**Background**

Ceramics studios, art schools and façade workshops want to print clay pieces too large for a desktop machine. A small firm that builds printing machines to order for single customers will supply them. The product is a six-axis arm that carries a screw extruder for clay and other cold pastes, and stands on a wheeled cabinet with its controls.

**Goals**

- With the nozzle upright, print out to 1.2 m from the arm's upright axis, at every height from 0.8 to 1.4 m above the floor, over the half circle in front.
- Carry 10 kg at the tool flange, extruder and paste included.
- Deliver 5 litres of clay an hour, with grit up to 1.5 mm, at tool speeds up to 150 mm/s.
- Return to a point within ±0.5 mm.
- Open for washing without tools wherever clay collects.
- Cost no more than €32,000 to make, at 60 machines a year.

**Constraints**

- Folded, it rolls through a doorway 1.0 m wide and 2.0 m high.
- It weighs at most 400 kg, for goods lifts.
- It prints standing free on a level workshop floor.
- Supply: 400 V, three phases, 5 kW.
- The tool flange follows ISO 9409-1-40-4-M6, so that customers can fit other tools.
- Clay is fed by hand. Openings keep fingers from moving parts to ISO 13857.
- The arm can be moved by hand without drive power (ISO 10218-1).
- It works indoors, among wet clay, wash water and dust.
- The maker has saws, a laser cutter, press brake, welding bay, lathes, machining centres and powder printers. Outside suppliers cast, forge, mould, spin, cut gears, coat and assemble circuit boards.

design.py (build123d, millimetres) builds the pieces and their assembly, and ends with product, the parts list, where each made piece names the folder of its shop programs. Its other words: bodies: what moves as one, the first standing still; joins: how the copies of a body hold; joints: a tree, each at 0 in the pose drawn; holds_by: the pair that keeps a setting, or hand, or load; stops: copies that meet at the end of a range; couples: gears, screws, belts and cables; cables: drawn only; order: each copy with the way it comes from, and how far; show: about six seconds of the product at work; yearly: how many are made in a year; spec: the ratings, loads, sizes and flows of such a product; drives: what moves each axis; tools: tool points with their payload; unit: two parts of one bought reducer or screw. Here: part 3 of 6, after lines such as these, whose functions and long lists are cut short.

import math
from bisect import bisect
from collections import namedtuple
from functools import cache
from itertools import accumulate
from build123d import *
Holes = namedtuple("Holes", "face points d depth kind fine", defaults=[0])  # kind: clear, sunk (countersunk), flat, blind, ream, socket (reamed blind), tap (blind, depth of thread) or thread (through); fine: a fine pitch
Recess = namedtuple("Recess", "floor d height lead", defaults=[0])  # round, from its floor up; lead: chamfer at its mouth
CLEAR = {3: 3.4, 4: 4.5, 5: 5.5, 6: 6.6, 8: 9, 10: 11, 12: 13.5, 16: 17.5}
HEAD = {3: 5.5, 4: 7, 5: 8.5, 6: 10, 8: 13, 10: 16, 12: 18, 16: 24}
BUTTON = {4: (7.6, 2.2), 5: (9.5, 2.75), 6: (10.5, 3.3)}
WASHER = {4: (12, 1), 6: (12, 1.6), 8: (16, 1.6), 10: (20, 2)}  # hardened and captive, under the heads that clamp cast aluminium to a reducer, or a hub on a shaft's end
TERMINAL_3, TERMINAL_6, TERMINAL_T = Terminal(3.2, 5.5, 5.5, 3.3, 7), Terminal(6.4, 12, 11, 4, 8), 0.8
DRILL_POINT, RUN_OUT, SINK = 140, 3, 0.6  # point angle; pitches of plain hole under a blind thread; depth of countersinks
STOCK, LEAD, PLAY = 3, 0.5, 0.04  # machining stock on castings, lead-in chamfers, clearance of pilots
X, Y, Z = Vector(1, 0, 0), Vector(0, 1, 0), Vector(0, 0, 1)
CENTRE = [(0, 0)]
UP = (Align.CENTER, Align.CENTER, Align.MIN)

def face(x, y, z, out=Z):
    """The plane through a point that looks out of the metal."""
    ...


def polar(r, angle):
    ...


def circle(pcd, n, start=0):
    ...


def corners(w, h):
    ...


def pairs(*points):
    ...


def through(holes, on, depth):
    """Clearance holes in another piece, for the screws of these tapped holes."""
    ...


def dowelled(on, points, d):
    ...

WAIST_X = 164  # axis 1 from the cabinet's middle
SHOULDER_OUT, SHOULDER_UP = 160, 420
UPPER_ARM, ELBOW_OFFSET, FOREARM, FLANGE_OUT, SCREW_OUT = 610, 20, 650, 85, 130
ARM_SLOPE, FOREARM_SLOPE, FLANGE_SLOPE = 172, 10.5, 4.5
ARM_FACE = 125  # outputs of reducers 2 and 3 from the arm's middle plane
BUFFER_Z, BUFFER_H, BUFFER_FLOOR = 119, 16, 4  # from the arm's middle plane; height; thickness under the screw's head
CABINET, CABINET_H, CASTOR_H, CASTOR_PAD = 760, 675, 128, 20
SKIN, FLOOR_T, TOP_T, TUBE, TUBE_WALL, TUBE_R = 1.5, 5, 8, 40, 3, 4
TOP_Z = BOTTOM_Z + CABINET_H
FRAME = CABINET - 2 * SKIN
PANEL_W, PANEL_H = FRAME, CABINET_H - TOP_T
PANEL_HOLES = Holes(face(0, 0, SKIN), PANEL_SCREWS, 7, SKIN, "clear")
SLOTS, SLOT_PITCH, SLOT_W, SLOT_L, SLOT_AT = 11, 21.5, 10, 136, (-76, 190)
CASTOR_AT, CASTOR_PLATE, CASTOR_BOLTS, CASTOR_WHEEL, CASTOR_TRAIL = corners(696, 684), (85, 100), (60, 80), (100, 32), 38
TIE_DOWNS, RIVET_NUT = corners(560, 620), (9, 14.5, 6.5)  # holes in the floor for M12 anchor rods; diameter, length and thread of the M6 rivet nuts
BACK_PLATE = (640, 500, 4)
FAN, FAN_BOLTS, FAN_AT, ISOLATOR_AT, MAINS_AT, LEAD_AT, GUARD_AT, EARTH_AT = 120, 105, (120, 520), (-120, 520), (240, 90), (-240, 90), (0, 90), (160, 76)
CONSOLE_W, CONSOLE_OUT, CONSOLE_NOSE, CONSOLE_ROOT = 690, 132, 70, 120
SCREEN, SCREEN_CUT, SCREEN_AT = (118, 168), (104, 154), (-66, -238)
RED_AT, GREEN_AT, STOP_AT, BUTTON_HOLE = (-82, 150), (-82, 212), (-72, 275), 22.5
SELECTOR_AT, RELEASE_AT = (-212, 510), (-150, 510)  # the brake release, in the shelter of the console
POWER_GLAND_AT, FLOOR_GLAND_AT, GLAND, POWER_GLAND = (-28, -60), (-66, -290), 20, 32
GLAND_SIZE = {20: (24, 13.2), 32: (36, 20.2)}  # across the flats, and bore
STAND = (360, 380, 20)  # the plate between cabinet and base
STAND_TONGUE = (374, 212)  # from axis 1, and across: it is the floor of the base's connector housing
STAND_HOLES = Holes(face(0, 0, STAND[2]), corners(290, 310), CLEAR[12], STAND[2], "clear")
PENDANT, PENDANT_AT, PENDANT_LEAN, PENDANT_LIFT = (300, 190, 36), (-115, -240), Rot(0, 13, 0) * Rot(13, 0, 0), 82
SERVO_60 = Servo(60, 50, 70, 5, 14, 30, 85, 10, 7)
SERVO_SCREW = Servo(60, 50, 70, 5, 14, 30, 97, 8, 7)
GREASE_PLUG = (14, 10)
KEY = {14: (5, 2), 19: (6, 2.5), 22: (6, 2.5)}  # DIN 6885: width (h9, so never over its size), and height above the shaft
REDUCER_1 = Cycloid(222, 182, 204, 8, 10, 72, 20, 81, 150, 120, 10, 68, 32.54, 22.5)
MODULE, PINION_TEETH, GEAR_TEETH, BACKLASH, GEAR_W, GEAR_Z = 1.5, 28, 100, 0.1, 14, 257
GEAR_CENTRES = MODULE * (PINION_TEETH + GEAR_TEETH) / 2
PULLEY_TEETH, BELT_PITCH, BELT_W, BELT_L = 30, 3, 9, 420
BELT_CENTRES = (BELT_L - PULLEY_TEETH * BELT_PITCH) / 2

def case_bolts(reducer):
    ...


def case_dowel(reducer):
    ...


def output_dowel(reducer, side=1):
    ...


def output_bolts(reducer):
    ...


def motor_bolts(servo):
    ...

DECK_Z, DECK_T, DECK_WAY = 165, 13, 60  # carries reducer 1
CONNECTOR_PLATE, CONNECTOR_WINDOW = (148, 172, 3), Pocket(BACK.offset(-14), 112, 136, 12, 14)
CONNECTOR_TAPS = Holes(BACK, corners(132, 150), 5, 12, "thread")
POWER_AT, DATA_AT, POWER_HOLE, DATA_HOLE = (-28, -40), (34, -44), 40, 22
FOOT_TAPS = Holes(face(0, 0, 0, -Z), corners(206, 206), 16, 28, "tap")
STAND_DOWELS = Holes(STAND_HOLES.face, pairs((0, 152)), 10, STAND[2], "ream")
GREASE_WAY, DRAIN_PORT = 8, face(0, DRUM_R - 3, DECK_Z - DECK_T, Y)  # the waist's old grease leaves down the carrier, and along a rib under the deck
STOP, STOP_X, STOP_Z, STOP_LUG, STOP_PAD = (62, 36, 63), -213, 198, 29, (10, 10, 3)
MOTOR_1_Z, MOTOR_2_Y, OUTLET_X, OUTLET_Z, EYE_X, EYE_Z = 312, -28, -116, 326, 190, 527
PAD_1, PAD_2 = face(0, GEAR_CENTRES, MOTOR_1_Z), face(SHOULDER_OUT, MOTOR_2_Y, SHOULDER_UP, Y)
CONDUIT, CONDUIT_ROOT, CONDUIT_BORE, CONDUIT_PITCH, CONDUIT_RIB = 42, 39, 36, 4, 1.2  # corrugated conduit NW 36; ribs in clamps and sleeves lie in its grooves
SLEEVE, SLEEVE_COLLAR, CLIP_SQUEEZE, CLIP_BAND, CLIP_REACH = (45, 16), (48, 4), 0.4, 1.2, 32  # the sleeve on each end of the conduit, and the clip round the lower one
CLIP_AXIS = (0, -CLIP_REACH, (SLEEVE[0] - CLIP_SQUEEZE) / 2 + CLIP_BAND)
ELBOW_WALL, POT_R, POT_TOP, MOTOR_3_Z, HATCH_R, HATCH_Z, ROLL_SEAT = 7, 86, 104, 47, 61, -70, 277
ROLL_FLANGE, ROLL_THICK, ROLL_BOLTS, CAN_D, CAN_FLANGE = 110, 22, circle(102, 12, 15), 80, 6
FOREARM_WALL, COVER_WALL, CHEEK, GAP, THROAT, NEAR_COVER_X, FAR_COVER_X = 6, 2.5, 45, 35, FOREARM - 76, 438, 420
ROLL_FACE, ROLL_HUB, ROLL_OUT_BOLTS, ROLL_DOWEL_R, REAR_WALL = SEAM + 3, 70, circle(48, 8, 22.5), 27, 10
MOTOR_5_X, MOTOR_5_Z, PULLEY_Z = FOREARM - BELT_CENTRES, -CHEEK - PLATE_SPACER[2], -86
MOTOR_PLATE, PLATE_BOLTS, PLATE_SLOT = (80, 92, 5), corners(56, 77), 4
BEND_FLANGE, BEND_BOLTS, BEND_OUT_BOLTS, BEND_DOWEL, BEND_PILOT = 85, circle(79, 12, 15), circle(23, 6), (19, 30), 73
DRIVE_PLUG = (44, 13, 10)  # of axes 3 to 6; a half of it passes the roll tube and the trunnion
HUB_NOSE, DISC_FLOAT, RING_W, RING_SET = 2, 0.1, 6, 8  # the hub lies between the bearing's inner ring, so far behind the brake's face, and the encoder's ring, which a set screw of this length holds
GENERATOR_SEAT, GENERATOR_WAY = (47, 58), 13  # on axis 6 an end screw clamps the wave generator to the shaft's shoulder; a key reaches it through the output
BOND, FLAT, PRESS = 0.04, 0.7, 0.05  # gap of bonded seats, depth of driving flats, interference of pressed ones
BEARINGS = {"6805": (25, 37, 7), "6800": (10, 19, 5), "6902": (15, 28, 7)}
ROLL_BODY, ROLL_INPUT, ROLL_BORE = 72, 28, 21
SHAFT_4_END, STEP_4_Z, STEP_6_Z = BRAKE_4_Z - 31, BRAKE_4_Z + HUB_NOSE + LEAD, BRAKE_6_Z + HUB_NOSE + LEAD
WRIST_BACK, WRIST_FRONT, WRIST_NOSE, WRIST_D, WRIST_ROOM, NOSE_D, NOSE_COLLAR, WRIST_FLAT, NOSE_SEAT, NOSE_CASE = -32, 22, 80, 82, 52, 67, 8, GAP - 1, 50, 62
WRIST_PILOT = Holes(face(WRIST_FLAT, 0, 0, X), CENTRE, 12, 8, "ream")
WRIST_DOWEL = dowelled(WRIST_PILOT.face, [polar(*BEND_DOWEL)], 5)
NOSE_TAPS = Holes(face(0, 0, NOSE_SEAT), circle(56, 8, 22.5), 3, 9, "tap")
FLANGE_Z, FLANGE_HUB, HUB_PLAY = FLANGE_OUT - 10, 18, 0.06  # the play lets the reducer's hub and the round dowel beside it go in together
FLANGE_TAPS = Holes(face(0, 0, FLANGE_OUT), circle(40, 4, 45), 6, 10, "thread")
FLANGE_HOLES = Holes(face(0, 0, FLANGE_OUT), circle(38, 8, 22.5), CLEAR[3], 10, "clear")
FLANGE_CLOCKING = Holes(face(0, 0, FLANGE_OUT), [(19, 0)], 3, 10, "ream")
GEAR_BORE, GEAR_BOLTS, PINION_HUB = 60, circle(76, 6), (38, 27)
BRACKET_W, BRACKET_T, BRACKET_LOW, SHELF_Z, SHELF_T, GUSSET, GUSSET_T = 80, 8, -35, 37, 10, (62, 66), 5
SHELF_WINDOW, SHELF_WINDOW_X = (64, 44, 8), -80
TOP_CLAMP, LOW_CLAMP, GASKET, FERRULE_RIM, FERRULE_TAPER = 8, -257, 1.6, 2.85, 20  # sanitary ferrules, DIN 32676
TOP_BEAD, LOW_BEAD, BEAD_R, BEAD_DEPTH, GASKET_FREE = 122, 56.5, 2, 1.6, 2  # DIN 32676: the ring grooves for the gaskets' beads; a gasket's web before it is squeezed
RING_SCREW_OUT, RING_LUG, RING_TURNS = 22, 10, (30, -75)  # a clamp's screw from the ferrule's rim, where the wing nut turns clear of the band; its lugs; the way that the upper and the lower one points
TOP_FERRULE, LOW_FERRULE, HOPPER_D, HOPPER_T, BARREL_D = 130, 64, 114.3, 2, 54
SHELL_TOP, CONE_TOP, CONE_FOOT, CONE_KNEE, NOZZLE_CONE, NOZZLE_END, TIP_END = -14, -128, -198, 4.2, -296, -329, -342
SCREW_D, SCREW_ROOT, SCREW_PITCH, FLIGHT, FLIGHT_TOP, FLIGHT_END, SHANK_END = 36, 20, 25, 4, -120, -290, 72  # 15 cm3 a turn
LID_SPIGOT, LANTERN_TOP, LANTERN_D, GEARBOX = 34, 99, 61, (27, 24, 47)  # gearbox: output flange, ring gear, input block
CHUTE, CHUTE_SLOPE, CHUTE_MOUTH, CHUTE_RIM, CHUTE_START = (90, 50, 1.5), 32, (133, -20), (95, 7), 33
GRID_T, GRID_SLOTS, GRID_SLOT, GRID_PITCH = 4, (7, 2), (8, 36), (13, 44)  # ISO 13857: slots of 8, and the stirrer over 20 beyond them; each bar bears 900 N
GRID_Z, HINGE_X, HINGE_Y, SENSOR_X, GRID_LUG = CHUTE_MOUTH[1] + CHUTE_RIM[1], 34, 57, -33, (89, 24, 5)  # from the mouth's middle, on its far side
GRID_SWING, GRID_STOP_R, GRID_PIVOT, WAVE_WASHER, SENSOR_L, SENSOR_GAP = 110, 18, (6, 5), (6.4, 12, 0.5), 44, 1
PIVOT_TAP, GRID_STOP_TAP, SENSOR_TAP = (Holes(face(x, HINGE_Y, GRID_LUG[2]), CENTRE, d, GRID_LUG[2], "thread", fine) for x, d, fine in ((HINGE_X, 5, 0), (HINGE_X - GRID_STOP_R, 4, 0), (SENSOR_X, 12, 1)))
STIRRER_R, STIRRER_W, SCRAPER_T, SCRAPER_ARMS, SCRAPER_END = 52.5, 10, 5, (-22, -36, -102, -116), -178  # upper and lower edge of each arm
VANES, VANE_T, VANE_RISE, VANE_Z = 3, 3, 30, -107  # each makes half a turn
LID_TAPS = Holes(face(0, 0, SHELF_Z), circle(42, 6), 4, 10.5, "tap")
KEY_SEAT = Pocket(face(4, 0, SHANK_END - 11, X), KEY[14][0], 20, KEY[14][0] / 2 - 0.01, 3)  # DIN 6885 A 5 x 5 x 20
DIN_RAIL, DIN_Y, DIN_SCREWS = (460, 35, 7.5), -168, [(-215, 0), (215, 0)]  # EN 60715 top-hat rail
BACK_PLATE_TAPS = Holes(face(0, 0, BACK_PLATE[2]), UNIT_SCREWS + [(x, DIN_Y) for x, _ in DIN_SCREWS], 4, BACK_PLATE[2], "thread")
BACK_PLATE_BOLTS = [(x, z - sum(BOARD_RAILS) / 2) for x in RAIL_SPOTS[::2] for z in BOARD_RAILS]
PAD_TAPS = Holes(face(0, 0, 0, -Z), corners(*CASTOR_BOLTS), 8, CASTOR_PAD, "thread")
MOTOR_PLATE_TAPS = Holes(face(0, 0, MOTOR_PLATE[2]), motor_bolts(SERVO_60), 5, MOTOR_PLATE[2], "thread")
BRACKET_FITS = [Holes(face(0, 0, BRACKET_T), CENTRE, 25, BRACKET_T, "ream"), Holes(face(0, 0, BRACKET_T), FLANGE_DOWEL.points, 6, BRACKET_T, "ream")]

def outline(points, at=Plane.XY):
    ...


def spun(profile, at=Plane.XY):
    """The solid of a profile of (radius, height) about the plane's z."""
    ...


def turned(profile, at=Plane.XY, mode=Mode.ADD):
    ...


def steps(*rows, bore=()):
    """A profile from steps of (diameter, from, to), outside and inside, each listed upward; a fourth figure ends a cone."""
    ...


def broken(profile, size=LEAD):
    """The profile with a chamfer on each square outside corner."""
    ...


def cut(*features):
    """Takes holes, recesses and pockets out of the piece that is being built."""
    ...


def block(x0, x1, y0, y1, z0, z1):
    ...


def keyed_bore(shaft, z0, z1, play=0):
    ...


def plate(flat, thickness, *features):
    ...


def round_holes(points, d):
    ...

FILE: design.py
def floor_flat():
    with BuildSketch() as flat:
        RectangleRounded(FRAME, FRAME, TUBE_R)
        round_holes([FLOOR_GLAND_AT], GLAND + 0.5)
        round_holes(TIE_DOWNS, CLEAR[12])
    return flat.sketch


def make_floor():
    return plate(floor_flat(), FLOOR_T)


def castor_pad_flat():
    with BuildSketch() as flat:
        RectangleRounded(*CASTOR_PLATE, 6)
    return flat.sketch


def make_castor_pad():
    return plate(castor_pad_flat(), CASTOR_PAD, PAD_TAPS)


def stand_flat():
    with BuildSketch() as flat:
        RectangleRounded(*STAND[:2], 24)
        RectangleRounded(*STAND_TONGUE, 16, align=(Align.MAX, Align.CENTER))
        round_holes(FOOT_TAPS.points, CLEAR[16])
    return flat.sketch


def make_stand_plate():
    return plate(stand_flat(), STAND[2], STAND_HOLES, STAND_DOWELS)


def panel_blank():
    Rectangle(PANEL_W, PANEL_H, align=(Align.CENTER, Align.MIN))
    round_holes(PANEL_HOLES.points, PANEL_HOLES.d)


def side_panel_flat():
    with BuildSketch() as flat:
        panel_blank()
        with Locations(SLOT_AT), GridLocations(SLOT_PITCH, 0, SLOTS, 1):
            SlotOverall(SLOT_L, SLOT_W, rotation=90, mode=Mode.SUBTRACT)
    return flat.sketch


def make_side_panel():
    return plate(side_panel_flat(), SKIN)


def end_panel_flat():
    with BuildSketch() as flat:
        panel_blank()
        for x in range(-49, 50, 7):  # the fan's grille; ISO 13857: slots of 4, from 2 before the blades
            with Locations((FAN_AT[0] + x, FAN_AT[1])):
                SlotOverall(2 * round(math.sqrt(56 ** 2 - x * x)), 4, rotation=90, mode=Mode.SUBTRACT)
        round_holes([(FAN_AT[0] + x, FAN_AT[1] + y) for x, y in corners(FAN_BOLTS, FAN_BOLTS)], CLEAR[4])
        round_holes([ISOLATOR_AT, GUARD_AT], BUTTON_HOLE)
        round_holes([MAINS_AT, LEAD_AT], GLAND + 0.5)
    return flat.sketch


def make_end_panel():
    return plate(end_panel_flat(), SKIN)


def console_panel_flat():
    with BuildSketch() as flat:
        panel_blank()
        with Locations((0, PANEL_H - 58)):
            RectangleRounded(CONSOLE_W - 30, 84, 10, mode=Mode.SUBTRACT)
        round_holes([SELECTOR_AT, RELEASE_AT], BUTTON_HOLE)
    return flat.sketch


def make_console_panel():
    return plate(console_panel_flat(), SKIN)


def console_section(inset):
    """The console seen from its end, so far inside its outer face."""
    lean = math.atan2(CONSOLE_ROOT - CONSOLE_NOSE, CONSOLE_OUT)
    rise = inset / math.cos(lean)
    with BuildSketch() as section:
        add(outline([(0, -inset), (inset - CONSOLE_OUT, -inset), (inset - CONSOLE_OUT, rise - CONSOLE_NOSE - inset * math.tan(lean)), (0, rise - CONSOLE_ROOT)]))
        fillet([v for v in vertices() if v.X < -1], 2 * SKIN - inset)
    return section.sketch


def console_cutouts():
    with BuildSketch() as flat:
        with Locations(SCREEN_AT):
            RectangleRounded(*SCREEN_CUT, 2)
        with Locations(RED_AT, GREEN_AT, STOP_AT):
            Circle(BUTTON_HOLE / 2)
        with Locations(POWER_GLAND_AT):
            Circle(POWER_GLAND / 2 + 0.25)
    return flat.sketch

def make_console():
    with BuildPart() as console:
        extrude(Plane.XZ * (console_section(0) - console_section(SKIN)), CONSOLE_W / 2, both=True)
        slope = Vector(CONSOLE_OUT, 0, CONSOLE_NOSE - CONSOLE_ROOT).normalized()
        split(bisect_by=Plane((0, 0, SKIN / slope.X - CONSOLE_ROOT), z_dir=slope), keep=Keep.BOTTOM)
        extrude(console_cutouts(), -SKIN, mode=Mode.SUBTRACT)
    return console.part


def console_cheek_flat():
    return console_section(SKIN + 0.1)


def make_console_cheek():
    return plate(console_cheek_flat(), SKIN)


def back_plate_flat():
    with BuildSketch() as flat:
        RectangleRounded(*BACK_PLATE[:2], 5)
        round_holes(BACK_PLATE_BOLTS, 7)
    return flat.sketch


def make_back_plate():
    return plate(back_plate_flat(), BACK_PLATE[2], BACK_PLATE_TAPS)


def connector_plate_flat():
    with BuildSketch() as flat:
        RectangleRounded(*CONNECTOR_PLATE[:2], 8)
        round_holes(CONNECTOR_TAPS.points, CLEAR[5])
        round_holes([POWER_AT], POWER_HOLE + 0.5)
        round_holes([DATA_AT], DATA_HOLE + 0.5)
    return flat.sketch


def make_connector_plate():
    return plate(connector_plate_flat(), CONNECTOR_PLATE[2])


def motor_plate_flat():
    with BuildSketch() as flat:
        RectangleRounded(*MOTOR_PLATE[:2], 5)
        Circle(SERVO_60.pilot / 2 + 0.15, mode=Mode.SUBTRACT)
        with Locations(*PLATE_BOLTS):  # slots, to tension the belt
            SlotCenterToCenter(PLATE_SLOT, CLEAR[4], mode=Mode.SUBTRACT)
    return flat.sketch


def make_motor_plate():
    return plate(motor_plate_flat(), MOTOR_PLATE[2], MOTOR_PLATE_TAPS)


def bracket_face_flat():
    with BuildSketch() as flat:
        with Locations((0, BRACKET_LOW)):
            Rectangle(BRACKET_W, SHELF_Z - BRACKET_LOW, align=(Align.CENTER, Align.MIN))
    return flat.sketch


def make_bracket_face():
    return plate(bracket_face_flat(), BRACKET_T, *BRACKET_FITS, through(FLANGE_TAPS, face(0, 0, BRACKET_T), BRACKET_T))


def bracket_shelf_flat():
    with BuildSketch() as flat:
        Rectangle(SCREW_OUT, BRACKET_W, align=(Align.MAX, Align.CENTER))
        Circle(BRACKET_W / 2)
        Circle(LID_SPIGOT / 2 + 0.2, mode=Mode.SUBTRACT)
        with Locations((SHELF_WINDOW_X, 0)):
            RectangleRounded(*SHELF_WINDOW, mode=Mode.SUBTRACT)
    return flat.sketch


def make_bracket_shelf():
    return plate(bracket_shelf_flat(), SHELF_T, through(LID_TAPS, face(0, 0, SHELF_T), SHELF_T))


def chute_grid_flat():
    """The head of the stop screw runs in the arc of its ear."""
    with BuildSketch() as flat:
        with Locations((HINGE_X, HINGE_Y)):
            Circle(GRID_STOP_R + 9)
        Rectangle(CHUTE_RIM[0], 4 * HINGE_Y, mode=Mode.INTERSECT)
        with Locations((0, -CHUTE[0] / 2)):
            RectangleRounded(CHUTE_RIM[0], CHUTE[0] / 2 + HINGE_Y, 3, align=(Align.CENTER, Align.MIN))
        with GridLocations(*GRID_PITCH, *GRID_SLOTS):
            SlotOverall(GRID_SLOT[1], GRID_SLOT[0], rotation=90, mode=Mode.SUBTRACT)
        round_holes([(HINGE_X, HINGE_Y)], GRID_PIVOT[0] + 0.3)
        SlotArc(Edge.make_circle(GRID_STOP_R, Plane((HINGE_X, HINGE_Y, 0)), 180 - GRID_SWING, 180), HEAD[GRID_STOP_TAP.d] + 0.4, mode=Mode.SUBTRACT)
    return flat.sketch


def make_chute_grid():
    return plate(chute_grid_flat(), GRID_T)


def grid_lug_flat():
    with BuildSketch() as flat:
        with Locations((0, CHUTE[0] / 2)):
            Rectangle(*GRID_LUG[:2], align=(Align.CENTER, Align.MIN))
        fillet(vertices().group_by(Axis.Y)[-1], 8)
    return flat.sketch


def make_grid_lug():
    return plate(grid_lug_flat(), GRID_LUG[2], PIVOT_TAP, GRID_STOP_TAP, SENSOR_TAP)


def scraper_flat():
    """Radius and height: two arms from the shank, and a blade down shell and cone."""
    top, under, over, low = SCRAPER_ARMS
    root, inner, fall = SCREW_ROOT / 2, STIRRER_R - STIRRER_W, (CONE_TOP - SCRAPER_END) * (HOPPER_D - BARREL_D) / 2 / (CONE_TOP - CONE_FOOT)
    with BuildSketch() as flat:
        add(outline([(root, top), (root, under), (inner, under), (inner, over), (root, over), (root, low), (inner, low), (inner, CONE_TOP), (inner - fall, SCRAPER_END),
                     (STIRRER_R - fall, SCRAPER_END), (STIRRER_R, CONE_TOP), (STIRRER_R, top)]))
        fillet([v for v in vertices() if v.X > root + 1], 3)
    return flat.sketch


def make_scraper():
    return plate(scraper_flat(), SCRAPER_T)


def vane_flat():
    with BuildSketch() as flat:
        Circle(STIRRER_R)
        Circle(STIRRER_R - STIRRER_W, mode=Mode.SUBTRACT)
        split(bisect_by=Plane.XZ.offset(-SCRAPER_T / 2), keep=Keep.BOTTOM)
    return flat.sketch


def make_vane():
    return plate(vane_flat(), VANE_T)


def gusset_flat():
    with BuildSketch() as flat:
        add(outline([(0, 0), (0, -GUSSET[1]), (5, -GUSSET[1]), (GUSSET[0], -5), (GUSSET[0], 0)]))
    return flat.sketch


def make_gusset():
    return plate(gusset_flat(), GUSSET_T)


# ================================================================ Bought pieces, to their catalogue sizes
def round_piece(outside, bore=(), *features):
    with BuildPart() as piece:
        turned(steps(*outside, bore=bore))
        cut(*features)
    return piece.part


def hexagon(across, z0, z1, mode=Mode.ADD):
    with BuildSketch(Plane.XY.offset(z0)) as sketch:
        RegularPolygon(across / 2, 6, major_radius=False)
    extrude(sketch.sketch, z1 - z0, mode=mode)


def slab(w, h, r, z0, z1, at=(0, 0), mode=Mode.ADD, on=Plane.XY):
    with BuildSketch(on.offset(z0)) as sketch:
        with Locations(at):
            RectangleRounded(w, h, r)
    extrude(sketch.sketch, z1 - z0, mode=mode)


@cache
def cap_screw(d, length):
    with BuildPart() as screw:
        turned(steps((d - 0.6, -length, 0.3 - length, d), (d, 0.3 - length, 0), (HEAD[d], 0, 0.9 * d), (HEAD[d], 0.9 * d, d, HEAD[d] - 0.2 * d)))
        hexagon(0.8 * d, 0.45 * d, d, Mode.SUBTRACT)
    return screw.part


@cache
def washer_screw(d, length):
    """The washer's underside is z = 0."""
    outside, thick = WASHER[d]
    with BuildPart() as screw:
        add(Pos(0, 0, thick) * cap_screw(d, length))
        Cylinder(outside / 2, thick, align=UP)
    return screw.part


@cache
def button_screw(d, length):
    head, high = BUTTON[d]
    with BuildPart() as screw:
        turned(steps((d, -length, 0), (head, 0, 0.15 * high), (head, 0.15 * high, 0.6 * high, 0.8 * head), (0.8 * head, 0.6 * high, high, 0.45 * head)))
        hexagon(0.62 * d, 0.3 * high, high, Mode.SUBTRACT)
    return screw.part


@cache
def set_screw(d, length):
    with BuildPart() as screw:
        turned(steps((0.7 * d, -length, 0.15 * d - length, d), (d, 0.15 * d - length, 0)))
        hexagon(d / 2, -0.4 * length, 0, Mode.SUBTRACT)
    return screw.part


@cache
def tapping_screw():
    return round_piece([(1.6, -9.5, -8, 2.9), (2.9, -8, 0), (5.6, 0, 1.4), (5.6, 1.4, 2.2, 3.4)])


@cache
def nut(d, across, high):
    with BuildPart() as piece:
        hexagon(across, 0, high)
        Cylinder(d / 2, high, align=UP, mode=Mode.SUBTRACT)
    return piece.part


@cache
def ring(bore, outside, width):
    return round_piece([(outside, 0, width)], [(bore, 0, width)])


def make_wing_nut():
    with BuildPart() as wing_nut:  # DIN 315 M5
        turned(steps((11, 0, 6.5, 8)))
        for side in (1, -1):
            with BuildSketch(Plane.YZ):
                add(outline([(side * y, z) for y, z in ((2, 1), (7, 2.5), (14, 8), (11, 13.5), (5.5, 12), (2, 5))[::side]]))
                fillet([v for v in vertices() if abs(v.X) > 4], 3)
            extrude(amount=1.15, both=True)
        Cylinder(2.5, 14, align=UP, mode=Mode.SUBTRACT)
    return wing_nut.part


def circlip(c):
    """Sprung into its groove, with the gap at -y."""
    r = c.groove / 2
    with BuildPart() as clip:
        with BuildSketch(Plane.XY.offset((c.slot - c.thick) / 2)):
            Circle(r)
            with Locations((0, -0.2 * c.back)):
                Circle(r - 0.8 * c.back, mode=Mode.SUBTRACT)
            with Locations((0, -r)):
                Rectangle(c.gap + 1.6 * c.lug, 2 * c.lug)
            Circle(r, mode=Mode.INTERSECT)
            Rectangle(c.gap, 2 * r, align=(Align.CENTER, Align.MAX), mode=Mode.SUBTRACT)
            round_holes([(side * (c.gap / 2 + 0.4 * c.lug), 0.7 * c.lug - r) for side in (1, -1)], 0.4 * c.lug)
        extrude(amount=c.thick)
    return clip.part


def buffer(stop):
    with BuildPart() as pad:
        slab(stop.outer - stop.inner, BUFFER_H, 1.5, 0, stop.buffer)
        turned(steps((CLEAR[5], 0, BUFFER_FLOOR), (10, BUFFER_FLOOR, stop.buffer)), mode=Mode.SUBTRACT)
    return pad.part


def ring_terminal(t):
    with BuildPart() as terminal:
        with BuildSketch():
            Circle(t.outside / 2)
            SlotCenterPoint((t.reach / 2, 0), (t.reach, 0), t.barrel)
            Circle(t.hole / 2, mode=Mode.SUBTRACT)
        extrude(amount=TERMINAL_T)
        turned(steps((t.barrel, TERMINAL_T, t.high), bore=[(t.barrel - 2 * TERMINAL_T, TERMINAL_T, t.high)]), face(t.reach, 0, 0))
    return terminal.part


def make_grid_pivot():
    d, long = GRID_PIVOT
    with BuildPart() as screw:
        turned(broken(steps((PIVOT_TAP.d, -6, 0), (d, 0, long), (HEAD[d], long, long + 4.5)), 0.3))
        hexagon(3, long + 2, long + 4.5, Mode.SUBTRACT)
    return screw.part


def make_wave_washer():
    """Three waves, pressed from their free height of 2.6 to the room under the pivot's head."""
    bore, outside, thick = WAVE_WASHER
    wave = (GRID_PIVOT[1] - GRID_T - thick) / 2
    rims = [Edge.make_spline([(*polar(d / 2, a), wave + wave * math.cos(math.radians(3 * a))) for a in range(0, 360, 10)], periodic=True) for d in (bore, outside)]
    with BuildPart() as washer:
        extrude(Face.make_surface_from_curves(*rims), thick, dir=Z)
    return washer.part


def conduit_ribs(length):
    """The steps of a bore about z = 0 whose ribs lie in the conduit's grooves."""
    count = round(length / CONDUIT_PITCH) - 1
    edges = [-length / 2, *(CONDUIT_PITCH * (k - (count - 1) / 2) + side * CONDUIT_RIB / 2 for k in range(count) for side in (-1, 1)), length / 2]
    return [(CONDUIT_ROOT if k % 2 else CONDUIT, a, b) for k, (a, b) in enumerate(zip(edges, edges[1:]))]


def make_conduit_sleeve():
    """Its collar covers the conduit's cut end, and is flared for the leads."""
    (d, long), (collar, thick) = SLEEVE, SLEEVE_COLLAR
    end = long / 2 + thick
    return round_piece([(d, -long / 2, long / 2), (collar, long / 2, end)], [*conduit_ribs(long), (CONDUIT_BORE, long / 2, end - 2), (CONDUIT_BORE, end - 2, end, CONDUIT_BORE + 4)])


def make_stop_pad():
    with BuildPart() as pad:
        slab(*STOP_PAD[:2], 2, 0, STOP_PAD[2])
    return pad.part


def make_drive_plug():
    long, wide, high = DRIVE_PLUG
    with BuildPart() as plug:
        slab(long, wide, 1.5, 0, high - 1.5)
        slab(14, 5, 1, high - 1.5, high)  # its latch
    return plug.part


def make_rivet_nut():
    """As it goes in; the collar that it folds behind the wall is left out."""
    d, long, tapped = RIVET_NUT
    return round_piece([(d, -long, -SINK), (d, -SINK, 0, d + 2 * SINK)], [(6, -long, tapped - long), (CLEAR[6], tapped - long, 0)])


def make_grease_plug():
    d, long = GREASE_PLUG
    with BuildPart() as plug:
        turned(broken(steps((d, -long, 0))))
        hexagon(d / 2, -5, 0, Mode.SUBTRACT)
    return plug.part


def make_screw_key():
    with BuildPart() as key:
        slab(KEY_SEAT.w, KEY_SEAT.h, KEY_SEAT.r, 0, KEY_SEAT.w)
    return key.part


def bearing_rings(name):
    bore, outside, width = BEARINGS[name]
    race = round(bore + 0.32 * (outside - bore), 1)
    return ring(bore, race, width), ring(race + 0.1, outside, width)


def shaft_seal(bore, outside, width):
    """DIN 3760 A: its back is z = 0, and its lip opens upward, toward what it holds back."""
    r, rim, lip = bore / 2, outside / 2, width - 1
    with BuildPart() as seal:
        turned([(r + 0.6, 0), (rim, 0), (rim, width), (rim - 2, width), (rim - 2, 2), (r + 2, 2), (r + 2.6, lip), (r + 0.8, lip), (r, lip - 0.8), (r, lip - 1.4), (r + 0.6, 2)])
    return seal.part


def lip_inward(seat, bore, outside, width):
    """A seal whose open side lies on the floor of its seat, toward the grease."""
    return seat.floor.location * Pos(0, 0, width) * Rot(180, 0, 0) * shaft_seal(bore, outside, width)


def servo_case(m):
    """Flange face on z = 0, the shaft up, the sockets toward -x."""
    with BuildPart() as case:
        with BuildSketch():
            Rectangle(m.side, m.side)
            chamfer(vertices(), m.side / 16)
        extrude(amount=-m.length)
        cut(Holes(face(0, 0, 0), motor_bolts(m), CLEAR[m.screw], m.flange, "clear"), Holes(face(0, 0, -m.flange), motor_bolts(m), HEAD[m.screw] + 1.5, m.length, "flat"))
        for x, y in motor_bolts(m):
            add(block(*sorted((x, 2 * x)), *sorted((y, 2 * y)), -m.length, -m.flange), mode=Mode.SUBTRACT)
        turned(steps((m.pilot, 0, 5 if m.side > 100 else 3)))
        for z, d, y in ((0.66, m.side / 5, 7), (0.88, m.side / 7, -7)):  # power and brake, and the encoder: sockets, or on the small motors the hoods of their short leads
            if m.side > 100:
                turned(steps((d, -2, m.side / 6)), face(-m.side / 2, 0, -z * m.length, -X))
            else:
                slab(12, 18, 2, -2, 11, (y, 0), on=face(-m.side / 2, 0, -z * m.length, -X))
        journal = 2 * m.shaft + 4
        turned(steps((0.84 * m.side, -m.length, -0.68 * m.length), (journal, -0.68 * m.length, -0.62 * m.length), (0.84 * m.side, -0.62 * m.length, -0.14 * m.length),
                     (journal, -0.14 * m.length, -0.04 * m.length), (m.shaft + 0.1, -0.04 * m.length, 6)), mode=Mode.SUBTRACT)
    return case.part


def servo_rotor(m):
    with BuildPart() as rotor:
        turned(steps((m.shaft / 2, -m.length - m.cap / 2, -0.9 * m.length), (m.shaft, -0.9 * m.length, -0.77 * m.length), (0.6 * m.side, -0.77 * m.length, -0.73 * m.length),
                     (m.shaft, -0.73 * m.length, -0.56 * m.length), (0.46 * m.side, -0.56 * m.length, -0.2 * m.length), (m.shaft, -0.2 * m.length, m.reach)))
        width, high = KEY[m.shaft]
        add(block(0, m.shaft / 2 + high, -width / 2, width / 2, 8, m.reach - 3))
        cut(shaft_tap(m))
    return rotor.part


def shaft_tap(m):
    return Holes(face(0, 0, m.reach), CENTRE, 6 if m.shaft > 14 else 4, 13, "tap")


def servo_insides(m):
    """Stator, brake and encoder."""
    stator = round_piece([(0.84 * m.side, -0.6 * m.length, -0.16 * m.length)], [(0.46 * m.side + 1.2, -0.6 * m.length, -0.16 * m.length)])
    brake = round_piece([(0.84 * m.side, -0.94 * m.length, -0.7 * m.length)],
                        [(m.shaft + 2, -0.94 * m.length, -0.77 * m.length - 0.2), (0.6 * m.side + 3, -0.77 * m.length - 0.2, -0.73 * m.length + 0.2), (m.shaft + 2, -0.73 * m.length + 0.2, -0.7 * m.length)])
    with BuildPart() as encoder:
        turned(steps((min(0.8 * m.side, 44), -m.length - m.cap, -m.length - 3, min(0.8 * m.side, 44) + 2), (0.9 * m.side, -m.length - 3, -m.length), (0.84 * m.side, -m.length, -0.97 * m.length)))
        turned(steps((m.shaft / 2 + 1, -m.length - m.cap / 2 - 1, 0)), mode=Mode.SUBTRACT)
    return stator, brake, encoder.part


def servo_bearings(m):
    """One piece for both of the rotor's bearings, and their two places."""
    return ring(m.shaft + 0.04, 2 * m.shaft + 4, 0.06 * m.length), [Pos(0, 0, -z * m.length) for z in (0.1, 0.68)]


def cycloid_case(r):
    """The output face is z = 0, and the reducer lies below it."""
    groove = -r.seat - 4
    return round_piece([(r.body, -r.length, groove - 1.4), (r.body - 3.2, groove - 1.4, groove + 1.4), (r.body, groove + 1.4, -r.seat), (r.flange, -r.seat, r.thick - r.seat), (r.body, r.thick - r.seat, -5)],
                       [(r.hub + 6, -r.length, 16 - r.length), (r.hub - 4, 16 - r.length, -24), (r.hub + 6, -24, -5)],
                       Holes(face(0, 0, r.thick - r.seat), case_bolts(r), CLEAR[r.screw], r.thick, "clear"), Holes(face(0, 0, r.thick - r.seat), case_dowel(r), r.screw, r.thick, "ream"))


def cycloid_o_ring(r):
    with BuildPart() as seal:
        with Locations((0, 0, -r.seat - 4)):
            Torus(r.body / 2 - 0.6, 1)
    return seal.part


def output_taps(r):
    return Holes(face(0, 0, 0), output_bolts(r), r.out_screw, 2 * r.out_screw, "tap")


def output_socket(r):
    return dowelled(face(0, 0, 0), output_dowel(r), r.out_screw)


def cycloid_carrier(r, tube=0):
    with BuildPart() as carrier:
        turned(steps((r.hub, 1 - r.length, 4 - r.length), (r.hub - 10, 4 - r.length, -12), (r.hub, -12, 0), bore=[(r.bore, 1 - r.length, 0)]))
        if tube:  # the cables run up this tube, and the input gear turns round it
            turned(steps((r.bore + 8.1, -38.05, -29.95)), mode=Mode.SUBTRACT)
            turned(steps((48, -tube, -8), (r.bore + 2, -8, 0), bore=[(42, -tube, 0)]))
            cut(Holes(face(0, 0, 0), output_dowel(r, -1), GREASE_WAY, r.length, "clear"))
        cut(output_taps(r), output_socket(r))
    return carrier.part


def cycloid_bearings(r):
    return ring(r.hub - 10, r.hub + 6, 12), [Pos(0, 0, z) for z in (-24, 4 - r.length)]


def cycloid_input(r, m, motor):
    """The input gear, bored for the shaft of a motor whose face lies at z = motor; a cone on its end leads it into the seal's lip."""
    start, end = motor + (5.5 if m.side > 100 else 3.5), motor + m.reach
    with BuildPart() as gear:
        turned(steps((r.bore - 5, start, start + 2.5, r.bore - 3), (r.bore - 3, start + 2.5, end + 6), (20, end + 6, -18), (r.bore - 2, -18, -4)))
        keyed_bore(m.shaft, motor, end)
        turned(steps((CLEAR[6], end, -12), (11, -12, 0)), mode=Mode.SUBTRACT)
    return gear.part


WAIST_INPUT_TAPS = Holes(face(0, 0, DECK_Z - GEAR_Z, -Z), GEAR_BOLTS, 5, 7.5, "tap")
ROLL_OUT_TAPS = Holes(face(0, 0, ROLL_FACE - ROLL_SEAT - CAN_FLANGE), ROLL_OUT_BOLTS, 6, 10, "tap")
BEND_OUT_TAPS = Holes(face(0, 0, 0), BEND_OUT_BOLTS, 5, 10, "tap")
NOSE_OUT_TAPS = Holes(face(0, 0, FLANGE_Z), FLANGE_HOLES.points, 3, 6.5, "tap")
ROLL_OUT_DOWEL, BEND_OUT_DOWEL = dowelled(ROLL_OUT_TAPS.face, [(0, ROLL_DOWEL_R)], 6), dowelled(BEND_OUT_TAPS.face, [(x, -y) for x, y in WRIST_DOWEL.points], WRIST_DOWEL.d)
NOSE_OUT_DOWEL = dowelled(NOSE_OUT_TAPS.face, FLANGE_CLOCKING.points, FLANGE_CLOCKING.d)


def make_waist_input():
    top = DECK_Z - GEAR_Z
    return round_piece([(GEAR_BORE, top - 12, top), (90, top, top + 10.5), (REDUCER_1.bore - 0.06, top + 10.5, -38), (REDUCER_1.bore + 8, -38, -30)], [(50, top - 12, -30)], WAIST_INPUT_TAPS)


def roll_reducer():
    """Case, output with its cable tube, and hollow wave generator; the flange seats on z = 0."""
    top = ROLL_OUT_TAPS.face.origin.Z
    case = round_piece([(ROLL_BODY, -24, 0), (ROLL_FLANGE, 0, ROLL_THICK), (85, ROLL_THICK, top - 4)], [(ROLL_INPUT + 0.06, -24, -4), (66, -4, 18), (ROLL_HUB + 0.06, 18, top - 4)],
                       Holes(face(0, 0, ROLL_THICK), ROLL_BOLTS, CLEAR[4], ROLL_THICK, "clear"))
    output = round_piece([(19, SHAFT_4_END - 5, 18.1), (ROLL_HUB, 18.1, top)], [(17, SHAFT_4_END - 5, top)], ROLL_OUT_TAPS, ROLL_OUT_DOWEL)
    with BuildPart() as flexspline:
        add(output)
        turned(steps((64, -3, 19), bore=[(62, -3, 19)]))
    return case, flexspline.part, round_piece([(ROLL_INPUT, -40, -2), (61, -2, 10), (ROLL_INPUT, 10, 17)], [(ROLL_BORE, -40, 17)])


def bend_reducer():
    """The output face is z = 0; the keyed input shaft leaves at the other side."""
    seat, end, (width, high) = WRIST_FLAT - CHEEK, WRIST_FLAT + PULLEY_Z, KEY[SERVO_60.shaft]
    case = round_piece([(56, -38, -32), (BEND_PILOT, -32, seat - 9), (BEND_FLANGE, seat - 9, seat), (BEND_PILOT, seat, -2)], [(SERVO_60.shaft + 0.06, -38, -30), (66.06, -30, -2)],
                       Holes(face(0, 0, seat), BEND_BOLTS, CLEAR[3], 9, "clear"))
    with BuildPart() as output:
        turned(broken(steps((66, -29.5, -2), (44, -2, 0), (WRIST_PILOT.d - 0.02, 0, 4))))
        turned(steps((62, -30, -16)), mode=Mode.SUBTRACT)
        cut(BEND_OUT_TAPS, BEND_OUT_DOWEL)
    with BuildPart() as generator:
        turned(broken(steps((SERVO_60.shaft, end, -29), (61, -29, -18))))
        add(block(0, SERVO_60.shaft / 2 + high, -width / 2, width / 2, end + 1, end + 13))
    return case, output.part, generator.part


def flange_reducer():
    top = NOSE_SEAT + 17
    case = round_piece([(NOSE_CASE, NOSE_SEAT, top)], [(16.06, NOSE_SEAT, NOSE_SEAT + 3), (48.06, NOSE_SEAT + 3, top)], through(NOSE_TAPS, face(0, 0, top), 17))
    with BuildPart() as output:
        turned(steps((48, NOSE_SEAT + 3.5, FLANGE_Z), (FLANGE_HUB, FLANGE_Z, FLANGE_Z + 3)))
        turned(steps((44, NOSE_SEAT, NOSE_SEAT + 13), (GENERATOR_WAY, NOSE_SEAT + 13, FLANGE_Z + 3)), mode=Mode.SUBTRACT)
        cut(NOSE_OUT_TAPS, NOSE_OUT_DOWEL)
    with BuildPart() as generator:
        turned(steps((16, GENERATOR_SEAT[0], NOSE_SEAT + 4), (43, NOSE_SEAT + 4, NOSE_SEAT + 11)))
        turned(steps((8, GENERATOR_SEAT[0], NOSE_SEAT)), mode=Mode.SUBTRACT)
        flat_bore(8, NOSE_SEAT, GENERATOR_SEAT[1])
        turned(steps((GENERATOR_WAY, GENERATOR_SEAT[1], NOSE_SEAT + 11)), mode=Mode.SUBTRACT)
    return case, output.part, generator.part


def flat_bore(d, z0, z1):
    add(spun(steps((d, z0, z1))) & block(-d, d / 2 - FLAT + PLAY / 2, -d, d, z0, z1), mode=Mode.SUBTRACT)


def frameless_motor(m):
    """Lamination stack, end windings and magnet ring; the stack's lower face is z = 0."""
    stack = ring(m.gap, m.od, m.stack)
    winding = ring(m.gap + 1, m.od - 4.4, m.end)
    return stack, winding, round_piece([(m.gap - 1.2, -1, m.stack + 1)], [(m.bore, -1, m.stack + 1)])


def ring_tap(b):
    """For the set screw of the encoder's ring, which bears on the shaft's flat."""
    r = b.pcd / 2 - 3.75
    return Holes(face(r, 0, b.length + 2 + RING_W / 2, X), CENTRE, 3, r - b.bore / 2 + FLAT, "thread")


def brake_and_encoder(b):
    """Brake body, disc and hub, encoder housing and ring, up from the mounting face."""
    top, room, way, ring_z = b.length + b.encoder, b.pcd - 6, 1.2 * b.hub + 1, b.length + 2
    screws = Holes(face(0, 0, top), circle(b.pcd, 3), CLEAR[3], top, "clear")
    case = round_piece([(b.od, 0, b.length)], [(way, 0, 3 - DISC_FLOAT), (room, 3 - DISC_FLOAT, 7 + DISC_FLOAT), (way, 7 + DISC_FLOAT, b.length)], screws)
    reader = round_piece([(b.od, b.length, top)], [(room, b.length, top - 2), (b.bore + 1, top - 2, top)], screws,
                         Holes(screws.face, screws.points, 7.5, b.encoder - 2, "flat"))
    with BuildPart() as disc:
        turned(steps((room - 2, 3, 7)))
        hexagon(b.hub + 2 * PLAY, 3, 7, Mode.SUBTRACT)
    with BuildPart() as hub:
        turned(steps((b.bore + 3.6, -HUB_NOSE, ring_z)))
        hexagon(b.hub, 1, 10)
        flat_bore(b.bore, -HUB_NOSE, ring_z)
    with BuildPart() as scale:
        turned(steps((2 * ring_tap(b).face.origin.X, ring_z, ring_z + RING_W)))
        flat_bore(b.bore, ring_z, top)
        cut(ring_tap(b))
    return case, disc.part, hub.part, reader, scale.part


PULLEY_TIP = PULLEY_TEETH * BELT_PITCH / math.pi / 2 - 0.38
PULLEY_SET = Holes(face(-PULLEY_TIP, 0, 6.5, -X), CENTRE, 4, 8, "thread")


def make_pulley():
    with BuildPart() as pulley:
        with BuildSketch():
            Circle(PULLEY_TIP)
            with PolarLocations(PULLEY_TIP - 0.35, PULLEY_TEETH):
                Circle(0.9, mode=Mode.SUBTRACT)
        extrude(amount=13)
        for z in (0, 12):
            turned(steps((2 * PULLEY_TIP + 4, z, z + 1)))
        keyed_bore(SERVO_60.shaft, 0, 13)
        cut(PULLEY_SET)
    return pulley.part


def make_belt():
    with BuildPart() as belt:
        with BuildSketch():
            SlotCenterToCenter(BELT_CENTRES, 2 * PULLEY_TIP + 2.6)
            SlotCenterToCenter(BELT_CENTRES, 2 * PULLEY_TIP + 0.04, mode=Mode.SUBTRACT)
        extrude(amount=BELT_W)
    return belt.part


GEARBOX_TOP = LANTERN_TOP + sum(GEARBOX)
GEARBOX_TAPS = Holes(face(0, 0, GEARBOX_TOP), motor_bolts(SERVO_SCREW), 5, 12, "thread")
SUN_SET = Holes(face(0, 13, GEARBOX_TOP - 16, Y), CENTRE, 5, 6.5, "thread")


def planetary_gearbox():
    """Output flange, ring gear, input block, planet carrier with the output shaft, and sun."""
    a, b, side = LANTERN_TOP + GEARBOX[0], LANTERN_TOP + GEARBOX[0] + GEARBOX[1], SERVO_SCREW.side
    with BuildPart() as flange:
        slab(side, side, 4, LANTERN_TOP, a)
        turned(steps((SERVO_SCREW.pilot, LANTERN_TOP - 3, LANTERN_TOP)))
        turned(steps((14.06, LANTERN_TOP - 3, a - 6), (44, a - 6, a)), mode=Mode.SUBTRACT)
        cut(through(GEARBOX_TAPS, face(0, 0, a), a), Holes(face(0, 0, a), GEARBOX_TAPS.points, 13, GEARBOX[0] - 9, "flat"))
    with BuildPart() as head:
        slab(side, side, 4, b, GEARBOX_TOP)
        turned(steps((26.06, b, GEARBOX_TOP - 3), (SERVO_SCREW.pilot, GEARBOX_TOP - 3, GEARBOX_TOP)), mode=Mode.SUBTRACT)
        cut(GEARBOX_TAPS, Holes(face(0, 0, b, -Z), GEARBOX_TAPS.points, 9, GEARBOX[2] - GEARBOX_TAPS.depth, "flat"), through(SUN_SET, SUN_SET.face.offset(17), 19))
    with BuildPart() as carrier:
        turned(steps((14, 73, a - 5.5), (43, a - 5.5, b - 1)))
        turned(steps((11, a + 4, b)), mode=Mode.SUBTRACT)
        add(block(0, 7 + KEY[14][1], -KEY[14][0] / 2, KEY[14][0] / 2, 75, 93))
    with BuildPart() as sun:
        turned(steps((10, a + 5, b), (26, b, GEARBOX_TOP - 4)))
        keyed_bore(SERVO_SCREW.shaft, GEARBOX_TOP - SERVO_SCREW.reach - 1, GEARBOX_TOP)
        cut(SUN_SET)
    return flange.part, round_piece([(side, a, b)], [(44, a, b)]), head.part, carrier.part, sun.part


THRUST_BORE, THRUST_OD, THRUST_H, THRUST_SEAT_BORE, THRUST_BALL, THRUST_BALLS = 15, 32, 12, 17, 6.35, 10  # 51202
THRUST_TRACK = (THRUST_BORE + THRUST_OD) / 4


def thrust_washer(bore, outside):
    with BuildPart() as washer:
        Cylinder(outside / 2, (THRUST_H - 0.55 * THRUST_BALL) / 2, align=UP)
        Cylinder(bore / 2, THRUST_H, mode=Mode.SUBTRACT)
        fillet(washer.edges().filter_by(GeomType.CIRCLE).group_by(Axis.Z)[0], 0.6)
        with Locations((0, 0, THRUST_H / 2 + 0.02 * THRUST_BALL - 0.02)):
            Torus(THRUST_TRACK, 0.52 * THRUST_BALL, mode=Mode.SUBTRACT)
    return washer.part


def thrust_balls():
    with BuildPart() as balls:
        Cylinder(THRUST_TRACK + 0.58 * THRUST_BALL, 0.35 * THRUST_BALL)
        Cylinder(THRUST_TRACK - 0.58 * THRUST_BALL, THRUST_H, mode=Mode.SUBTRACT)
        with PolarLocations(THRUST_TRACK, THRUST_BALLS):
            Sphere(THRUST_BALL / 2)
    return balls.part


def cable_tie(bore):
    with BuildPart() as tie:
        turned(steps((bore + 2.4, -2, 2), bore=[(bore, -2, 2)]))
        add(block(bore / 2 + 0.5, bore / 2 + 6, -3, 3, -3, 3))
    return tie.part


def clamp_gasket(bore, outside, bead):
    """As it is sold, before the clamp squeezes it."""
    with BuildPart() as gasket:
        with BuildSketch(Plane.XZ):
            add(outline(steps((outside, -GASKET_FREE / 2, GASKET_FREE / 2), bore=[(bore, -GASKET_FREE / 2, GASKET_FREE / 2)])))
            with Locations((bead / 2, 0)):
                SlotOverall(GASKET_FREE + 2 * BEAD_DEPTH, 2 * BEAD_R, rotation=90)
        revolve(axis=Axis.Z)
    return gasket.part


def clamp_half(ferrule_d, knuckles=()):
    """Half of a hinged sanitary clamp: the hinge at -x, the screw at +x; a large one has more links, with knuckles at these angles."""
    r, slope, edge = ferrule_d / 2, math.tan(math.radians(FERRULE_TAPER)), GASKET / 2 + FERRULE_RIM
    with BuildPart() as half:
        turned([(r - 4, -7.5), (r + 3, -7.5), (r + 5.5, -4), (r + 5.5, 4), (r + 3, 7.5), (r - 4, 7.5), (r - 4, edge + 4 * slope), (r + 1.5, edge - 1.5 * slope), (r + 1.5, 1.5 * slope - edge), (r - 4, -edge - 4 * slope)])
        add([block(r + 3, r + RING_SCREW_OUT + 6, 0, RING_LUG, -6, 6), block(-r - 9, -r - 3, 0, 9, -5, 5)])
        for x, y in (polar(r + 8, angle) for angle in knuckles):
            turned(steps((6, -10, -8), (12, -8, 8), (6, 8, 10)), face(x, y, 0))
        add(block(0, 2 * r, -2 * r, 1.5, -9, 9), mode=Mode.SUBTRACT)
        split(bisect_by=Plane.XZ, keep=Keep.BOTTOM)
        cut(Holes(face(r + RING_SCREW_OUT, RING_LUG, 0, Y), CENTRE, CLEAR[5], RING_LUG, "clear"))
    return half.part


def make_eye_bolt():
    with BuildPart() as eye:  # DIN 580
        turned(steps((10, -17, 0), (25, 0, 5), (25, 5, 9, 16)))
        with Locations(Pos(0, 0, 22.5) * Rot(90, 0, 0)):
            Torus(17.5, 5)
    return eye.part


def make_p_clip():
    _, *centre = CLIP_AXIS
    with BuildPart() as clip:
        with BuildSketch(Plane.YZ):
            with Locations((8, 0)):
                Rectangle(CLIP_REACH + 8, 2 * CLIP_BAND, align=(Align.MAX, Align.MIN))
            with Locations(tuple(centre)):
                Circle(centre[1])
                Circle(centre[1] - CLIP_BAND, mode=Mode.SUBTRACT)
        extrude(amount=SLEEVE[1] / 2, both=True)
        cut(Holes(face(0, 0, 2 * CLIP_BAND), CENTRE, CLEAR[6], 2 * CLIP_BAND, "clear"))
    return clip.part


def castor():
    """Fork with its top plate and brake pedal, and wheel; the plate's top is z = 0, and the wheel trails toward -y."""
    d, wide = CASTOR_WHEEL
    axle = face(0, -CASTOR_TRAIL, d / 2 - CASTOR_H, X)
    with BuildPart() as fork:
        slab(*CASTOR_PLATE, 8, -3, 0)
        turned(steps((62, -14, -3, 56)))
        cut(through(PAD_TAPS, face(0, 0, 0), 3))
        turned(steps((58, -24, -14, 64)))
        side = [(27, -19), (-44, -19), (-CASTOR_TRAIL - 13, d / 2 - CASTOR_H - 8), (-CASTOR_TRAIL + 9, d / 2 - CASTOR_H - 12), (27, -34)]
        extrude(outline(side, Plane.YZ), wide / 2 + 7, both=True)
        add(block(-wide / 2 - 3, wide / 2 + 3, -60, 40, -CASTOR_H, -25), mode=Mode.SUBTRACT)
        add(block(-16, 16, -78, -40, -24, -20))
        turned(steps((16, -wide / 2 - 7, -wide / 2 - 0.2), (10, -wide / 2 - 0.2, wide / 2 + 0.2), (16, wide / 2 + 0.2, wide / 2 + 7)), axle)
    with BuildPart() as wheel:
        turned(steps((d - 8, -wide / 2, 4 - wide / 2, d), (d, 4 - wide / 2, wide / 2 - 4), (d, wide / 2 - 4, wide / 2, d - 8), bore=[(10, -wide / 2, wide / 2)]), axle)
    return fork.part, wheel.part


def gland(d):
    across, bore = GLAND_SIZE[d]
    with BuildPart() as piece:
        turned(steps((d, -9, 0), (across - 3, 0, 18), (across - 3, 18, 23, bore + 3)))
        hexagon(across, 0, 4)
        hexagon(across, 8, 17)
        Cylinder(bore / 2, 60, mode=Mode.SUBTRACT)
    return piece.part


def make_button_body():
    return round_piece([(20, -34, -12), (22, -12, 0), (30, 0, 8), (30, 8, 11, 26)])


def make_button_cap():
    return round_piece([(23, 11, 14)])


def make_mushroom():
    return round_piece([(24, 22, 32, 40), (40, 32, 40), (40, 40, 44, 30)])


def make_stop_collar():
    return round_piece([(20, -34, -12), (22, -12, 0), (32, 0, 22, 26)])


def make_isolator():
    with BuildPart() as switch:
        turned(steps((20, -40, -12), (22, -12, 0), (46, 0, 10)))
        slab(64, 64, 6, 0, 5)
        slab(12, 50, 5, 10, 28)
    return switch.part


def make_release_selector():
    with BuildPart() as switch:
        add(make_button_body())
        slab(8, 26, 3, 11, 26)
    return switch.part

def screen():
    """Bezel with its body and barbs, key field and glass."""
    w, h = SCREEN_CUT[0] - 0.6, SCREEN_CUT[1] - 0.6
    with BuildPart() as bezel:
        slab(*SCREEN, 4, 0, 6)
        slab(w, h, 2, -32, 0)
        for side in (1, -1):
            extrude(outline([(side * (w / 2 - 1), -SKIN - 0.05), (side * (w / 2 + 0.9), -SKIN - 0.05), (side * (w / 2 - 1), -10)], Plane.XZ), 12, both=True)
        slab(SCREEN[0] - 12, SCREEN[1] - 14, 2, 5, 6, mode=Mode.SUBTRACT)
    with BuildPart() as keys:
        slab(SCREEN[0] - 12, SCREEN[1] - 14, 2, 5, 6)
        slab(58, 112, 1, 5, 6, (4, 0), Mode.SUBTRACT)
        for k in range(4):
            slab(12, 18, 2, 6, 6.8, (-40, 30 * k - 45))
    with BuildPart() as glass:
        slab(57, 111, 1, 5, 5.8, (4, 0))
    return bezel.part, keys.part, glass.part


FAN_TAPS = Holes(face(0, 0, 0), corners(FAN_BOLTS, FAN_BOLTS), 4, 10, "thread")


def make_fan():
    with BuildPart() as fan:
        slab(FAN, FAN, 6, -25, 0)
        turned(steps((116, -25, 0), bore=[(42, -25, 0)]), mode=Mode.SUBTRACT)
        for k in range(7):
            add(Rot(0, 0, 360 * k / 7) * Pos(0, 0, -14) * Rot(35, 0, 0) * block(16, 55, -12, 12, -0.7, 0.7))
        add([block(-59, 59, -3, 3, -3, 0), block(-3, 3, -59, 59, -3, 0)])
        cut(FAN_TAPS)
    return fan.part


def socket(d):
    return round_piece([(d - 4, -18, -12), (d, -12, 0), (d + 12, 0, 4), (d - 2, 4, 20)])


def angled_plug(d, side_cap=False):
    """It screws onto its socket, and its cable leaves through a gland nut toward +y."""
    tail = Plane((0, 0, 24 + d / 2), z_dir=PLUG_WAY)
    with BuildPart() as plug:
        turned(steps((d + 14, 6, 22), (d + 6, 22, 22 + d), (d + 6, 22 + d, 26 + d, d - 8)))
        turned(steps((0.9 * d, 0, 1.1 * d), (0.75 * d, 1.1 * d, 1.7 * d, 0.6 * d)), tail)
        with BuildSketch(tail.offset(1.15 * d)):
            RegularPolygon(0.4 * d, 6, major_radius=False)
        extrude(amount=0.25 * d)
        if side_cap:
            cap = face(-d / 2 - 10, -8, 34, -X)
            turned(steps((d + 6, -24, -2), (d - 4, -2, 0)), cap)
            cut(Recess(cap.offset(-2.5), 24, 2.5, 2))
        turned(steps((d - 2, 6, 20)), mode=Mode.SUBTRACT)
    return plug.part


PLUG_WAY = Vector(0, 0.72, 0.69).normalized()


def electric_unit(w, h, d):
    with BuildPart() as unit:
        slab(min(w, 44), h + 24, 3, 0, 2)
        slab(w, h, 2, 0, d - 8)
        for y in (h / 4, -h / 4):  # terminals
            slab(w - 14, h / 4, 1, d - 8, d, (0, y))
        cut(Holes(face(0, 0, 2), pairs((0, h / 2 + 6)), CLEAR[4], 2, "clear"))
    return unit.part


def make_din_rail():
    length, wide, high = DIN_RAIL
    with BuildPart() as rail:
        half = [(13.5, 0), (13.5, high - 1), (wide / 2, high - 1), (wide / 2, high), (12.5, high), (12.5, 1)]
        extrude(outline(half + [(-y, z) for y, z in half[::-1]], Plane.YZ), length / 2, both=True)
        cut(Holes(face(0, 0, 1), DIN_SCREWS, CLEAR[4], 1, "clear"))
    return rail.part


def rail_module(w, h, d):
    _, wide, high = DIN_RAIL
    with BuildPart() as module:
        slab(w, h, 1, 3, d - 18)
        slab(w, 44, 1, d - 18, d)
        add([block(-w, w, -wide / 2 - 0.1, wide / 2 + 0.1, high - 1.1, high), block(-w, w, 0.6 - wide / 2, wide / 2 - 0.6, 0, high)], mode=Mode.SUBTRACT)
    return module.part


def pendant():
    """Case with its rear grip, bumper, screen and one key; the stop button stands on PENDANT_STOP."""
    w, h, t = (v / 2 for v in PENDANT)
    def rim(grow, z):
        with BuildSketch(Plane.XY.offset(z)) as sketch:
            add(outline([(w, -h), (w, h), (-w + 76, h), (-w + 14, h + 28), (-w, 0), (-w + 56, -h)]))
            fillet(vertices(), 18)
            offset(amount=grow)
        return sketch.sketch
    with BuildPart() as case:
        slab(140, 88, 30, 0, PENDANT_LIFT + 20, (8, 0), on=Plane(PENDANT_LEAN.inverse() * Pos(0, 0, -PENDANT_LIFT)))
        split(bisect_by=Plane.XY, keep=Keep.BOTTOM)
        extrude(rim(-5, -t), 2 * t)
        chamfer(case.edges().group_by(Axis.Z)[-1], 5)
        slab(216, 164, 10, t, t + 4, (28, 0))
        slab(190, 104, 2, t + 3, t + 4, (28, 0), Mode.SUBTRACT)
    with BuildPart() as bumper:
        extrude(rim(3, -8), 15)
        extrude(rim(-5, -8), 15, mode=Mode.SUBTRACT)
    with BuildPart() as glass:
        slab(187.6, 101.6, 2, t + 3, t + 3.8, (28, 0))
    with BuildPart() as key:
        slab(11, 13, 3, t + 4, t + 6.5)
    return case.part, bumper.part, glass.part, key.part


PENDANT_KEYS = [(-22 + 17 * k, 68) for k in range(9)] + [(-38 + 18 * k + 16 * (k > 3), -68) for k in range(8)]
PENDANT_STOP, PENDANT_SWITCH = (-112, 66), (-112, 8)


# ================================================================ Where things stand
FLIP = Rot(180, 0, 0)
WORLD = Location()
BASE = Pos(WAIST_X, 0, TOP_Z + STAND[2])
SHOULDER = BASE * Pos(SHOULDER_OUT, 0, SHOULDER_UP) * Rot(90, 0, 0)
ARM = SHOULDER * Rot(0, 0, ARM_SLOPE)
ELBOW = ARM * Pos(UPPER_ARM, 0, 0) * Rot(0, 0, FOREARM_SLOPE - ARM_SLOPE)
FORE = ELBOW * Pos(0, ELBOW_OFFSET, 0)
ROLL = FORE * Pos(ROLL_SEAT + CAN_FLANGE, 0, 0) * Rot(0, 90, 0)
WRIST = FORE * Pos(FOREARM, 0, 0) * Rot(0, 0, FLANGE_SLOPE - FOREARM_SLOPE)
NOSE = WRIST * Rot(0, 90, 0)
TOOL = WRIST * Pos(FLANGE_OUT + SCREW_OUT, 0, 0) * Rot(-90, 0, 0)
GEAR_1, GEAR_2, GEAR_3 = BASE * Pos(0, 0, DECK_Z) * FLIP, SHOULDER * Pos(0, 0, ARM_FACE), ELBOW * Pos(0, 0, ARM_FACE)
OUT_2, OUT_3, GEAR_5 = ARM * Pos(0, 0, ARM_FACE), ARM * Pos(UPPER_ARM, 0, ARM_FACE), FORE * Pos(FOREARM, 0, -WRIST_FLAT)
OUT_5 = WRIST * Pos(0, 0, -WRIST_FLAT) * Rot(0, 0, 90)
AT_1, AT_2, AT_3 = BASE * PAD_1.location * FLIP, SHOULDER * Pos(0, 0, -MOTOR_2_Y) * Rot(0, 0, 90), ELBOW * Pos(0, 0, MOTOR_3_Z)
AT_5, AT_SCREW = FORE * Pos(MOTOR_5_X, 0, MOTOR_5_Z) * FLIP, TOOL * Pos(0, 0, GEARBOX_TOP) * FLIP
MESH = Rot(0, 0, 180 / PINION_TEETH)
PINION = BASE * Pos(0, GEAR_CENTRES, GEAR_Z - 2) * MESH
PULLEYS = [FORE * Pos(x, 0, PULLEY_Z) for x in (MOTOR_5_X, FOREARM)]
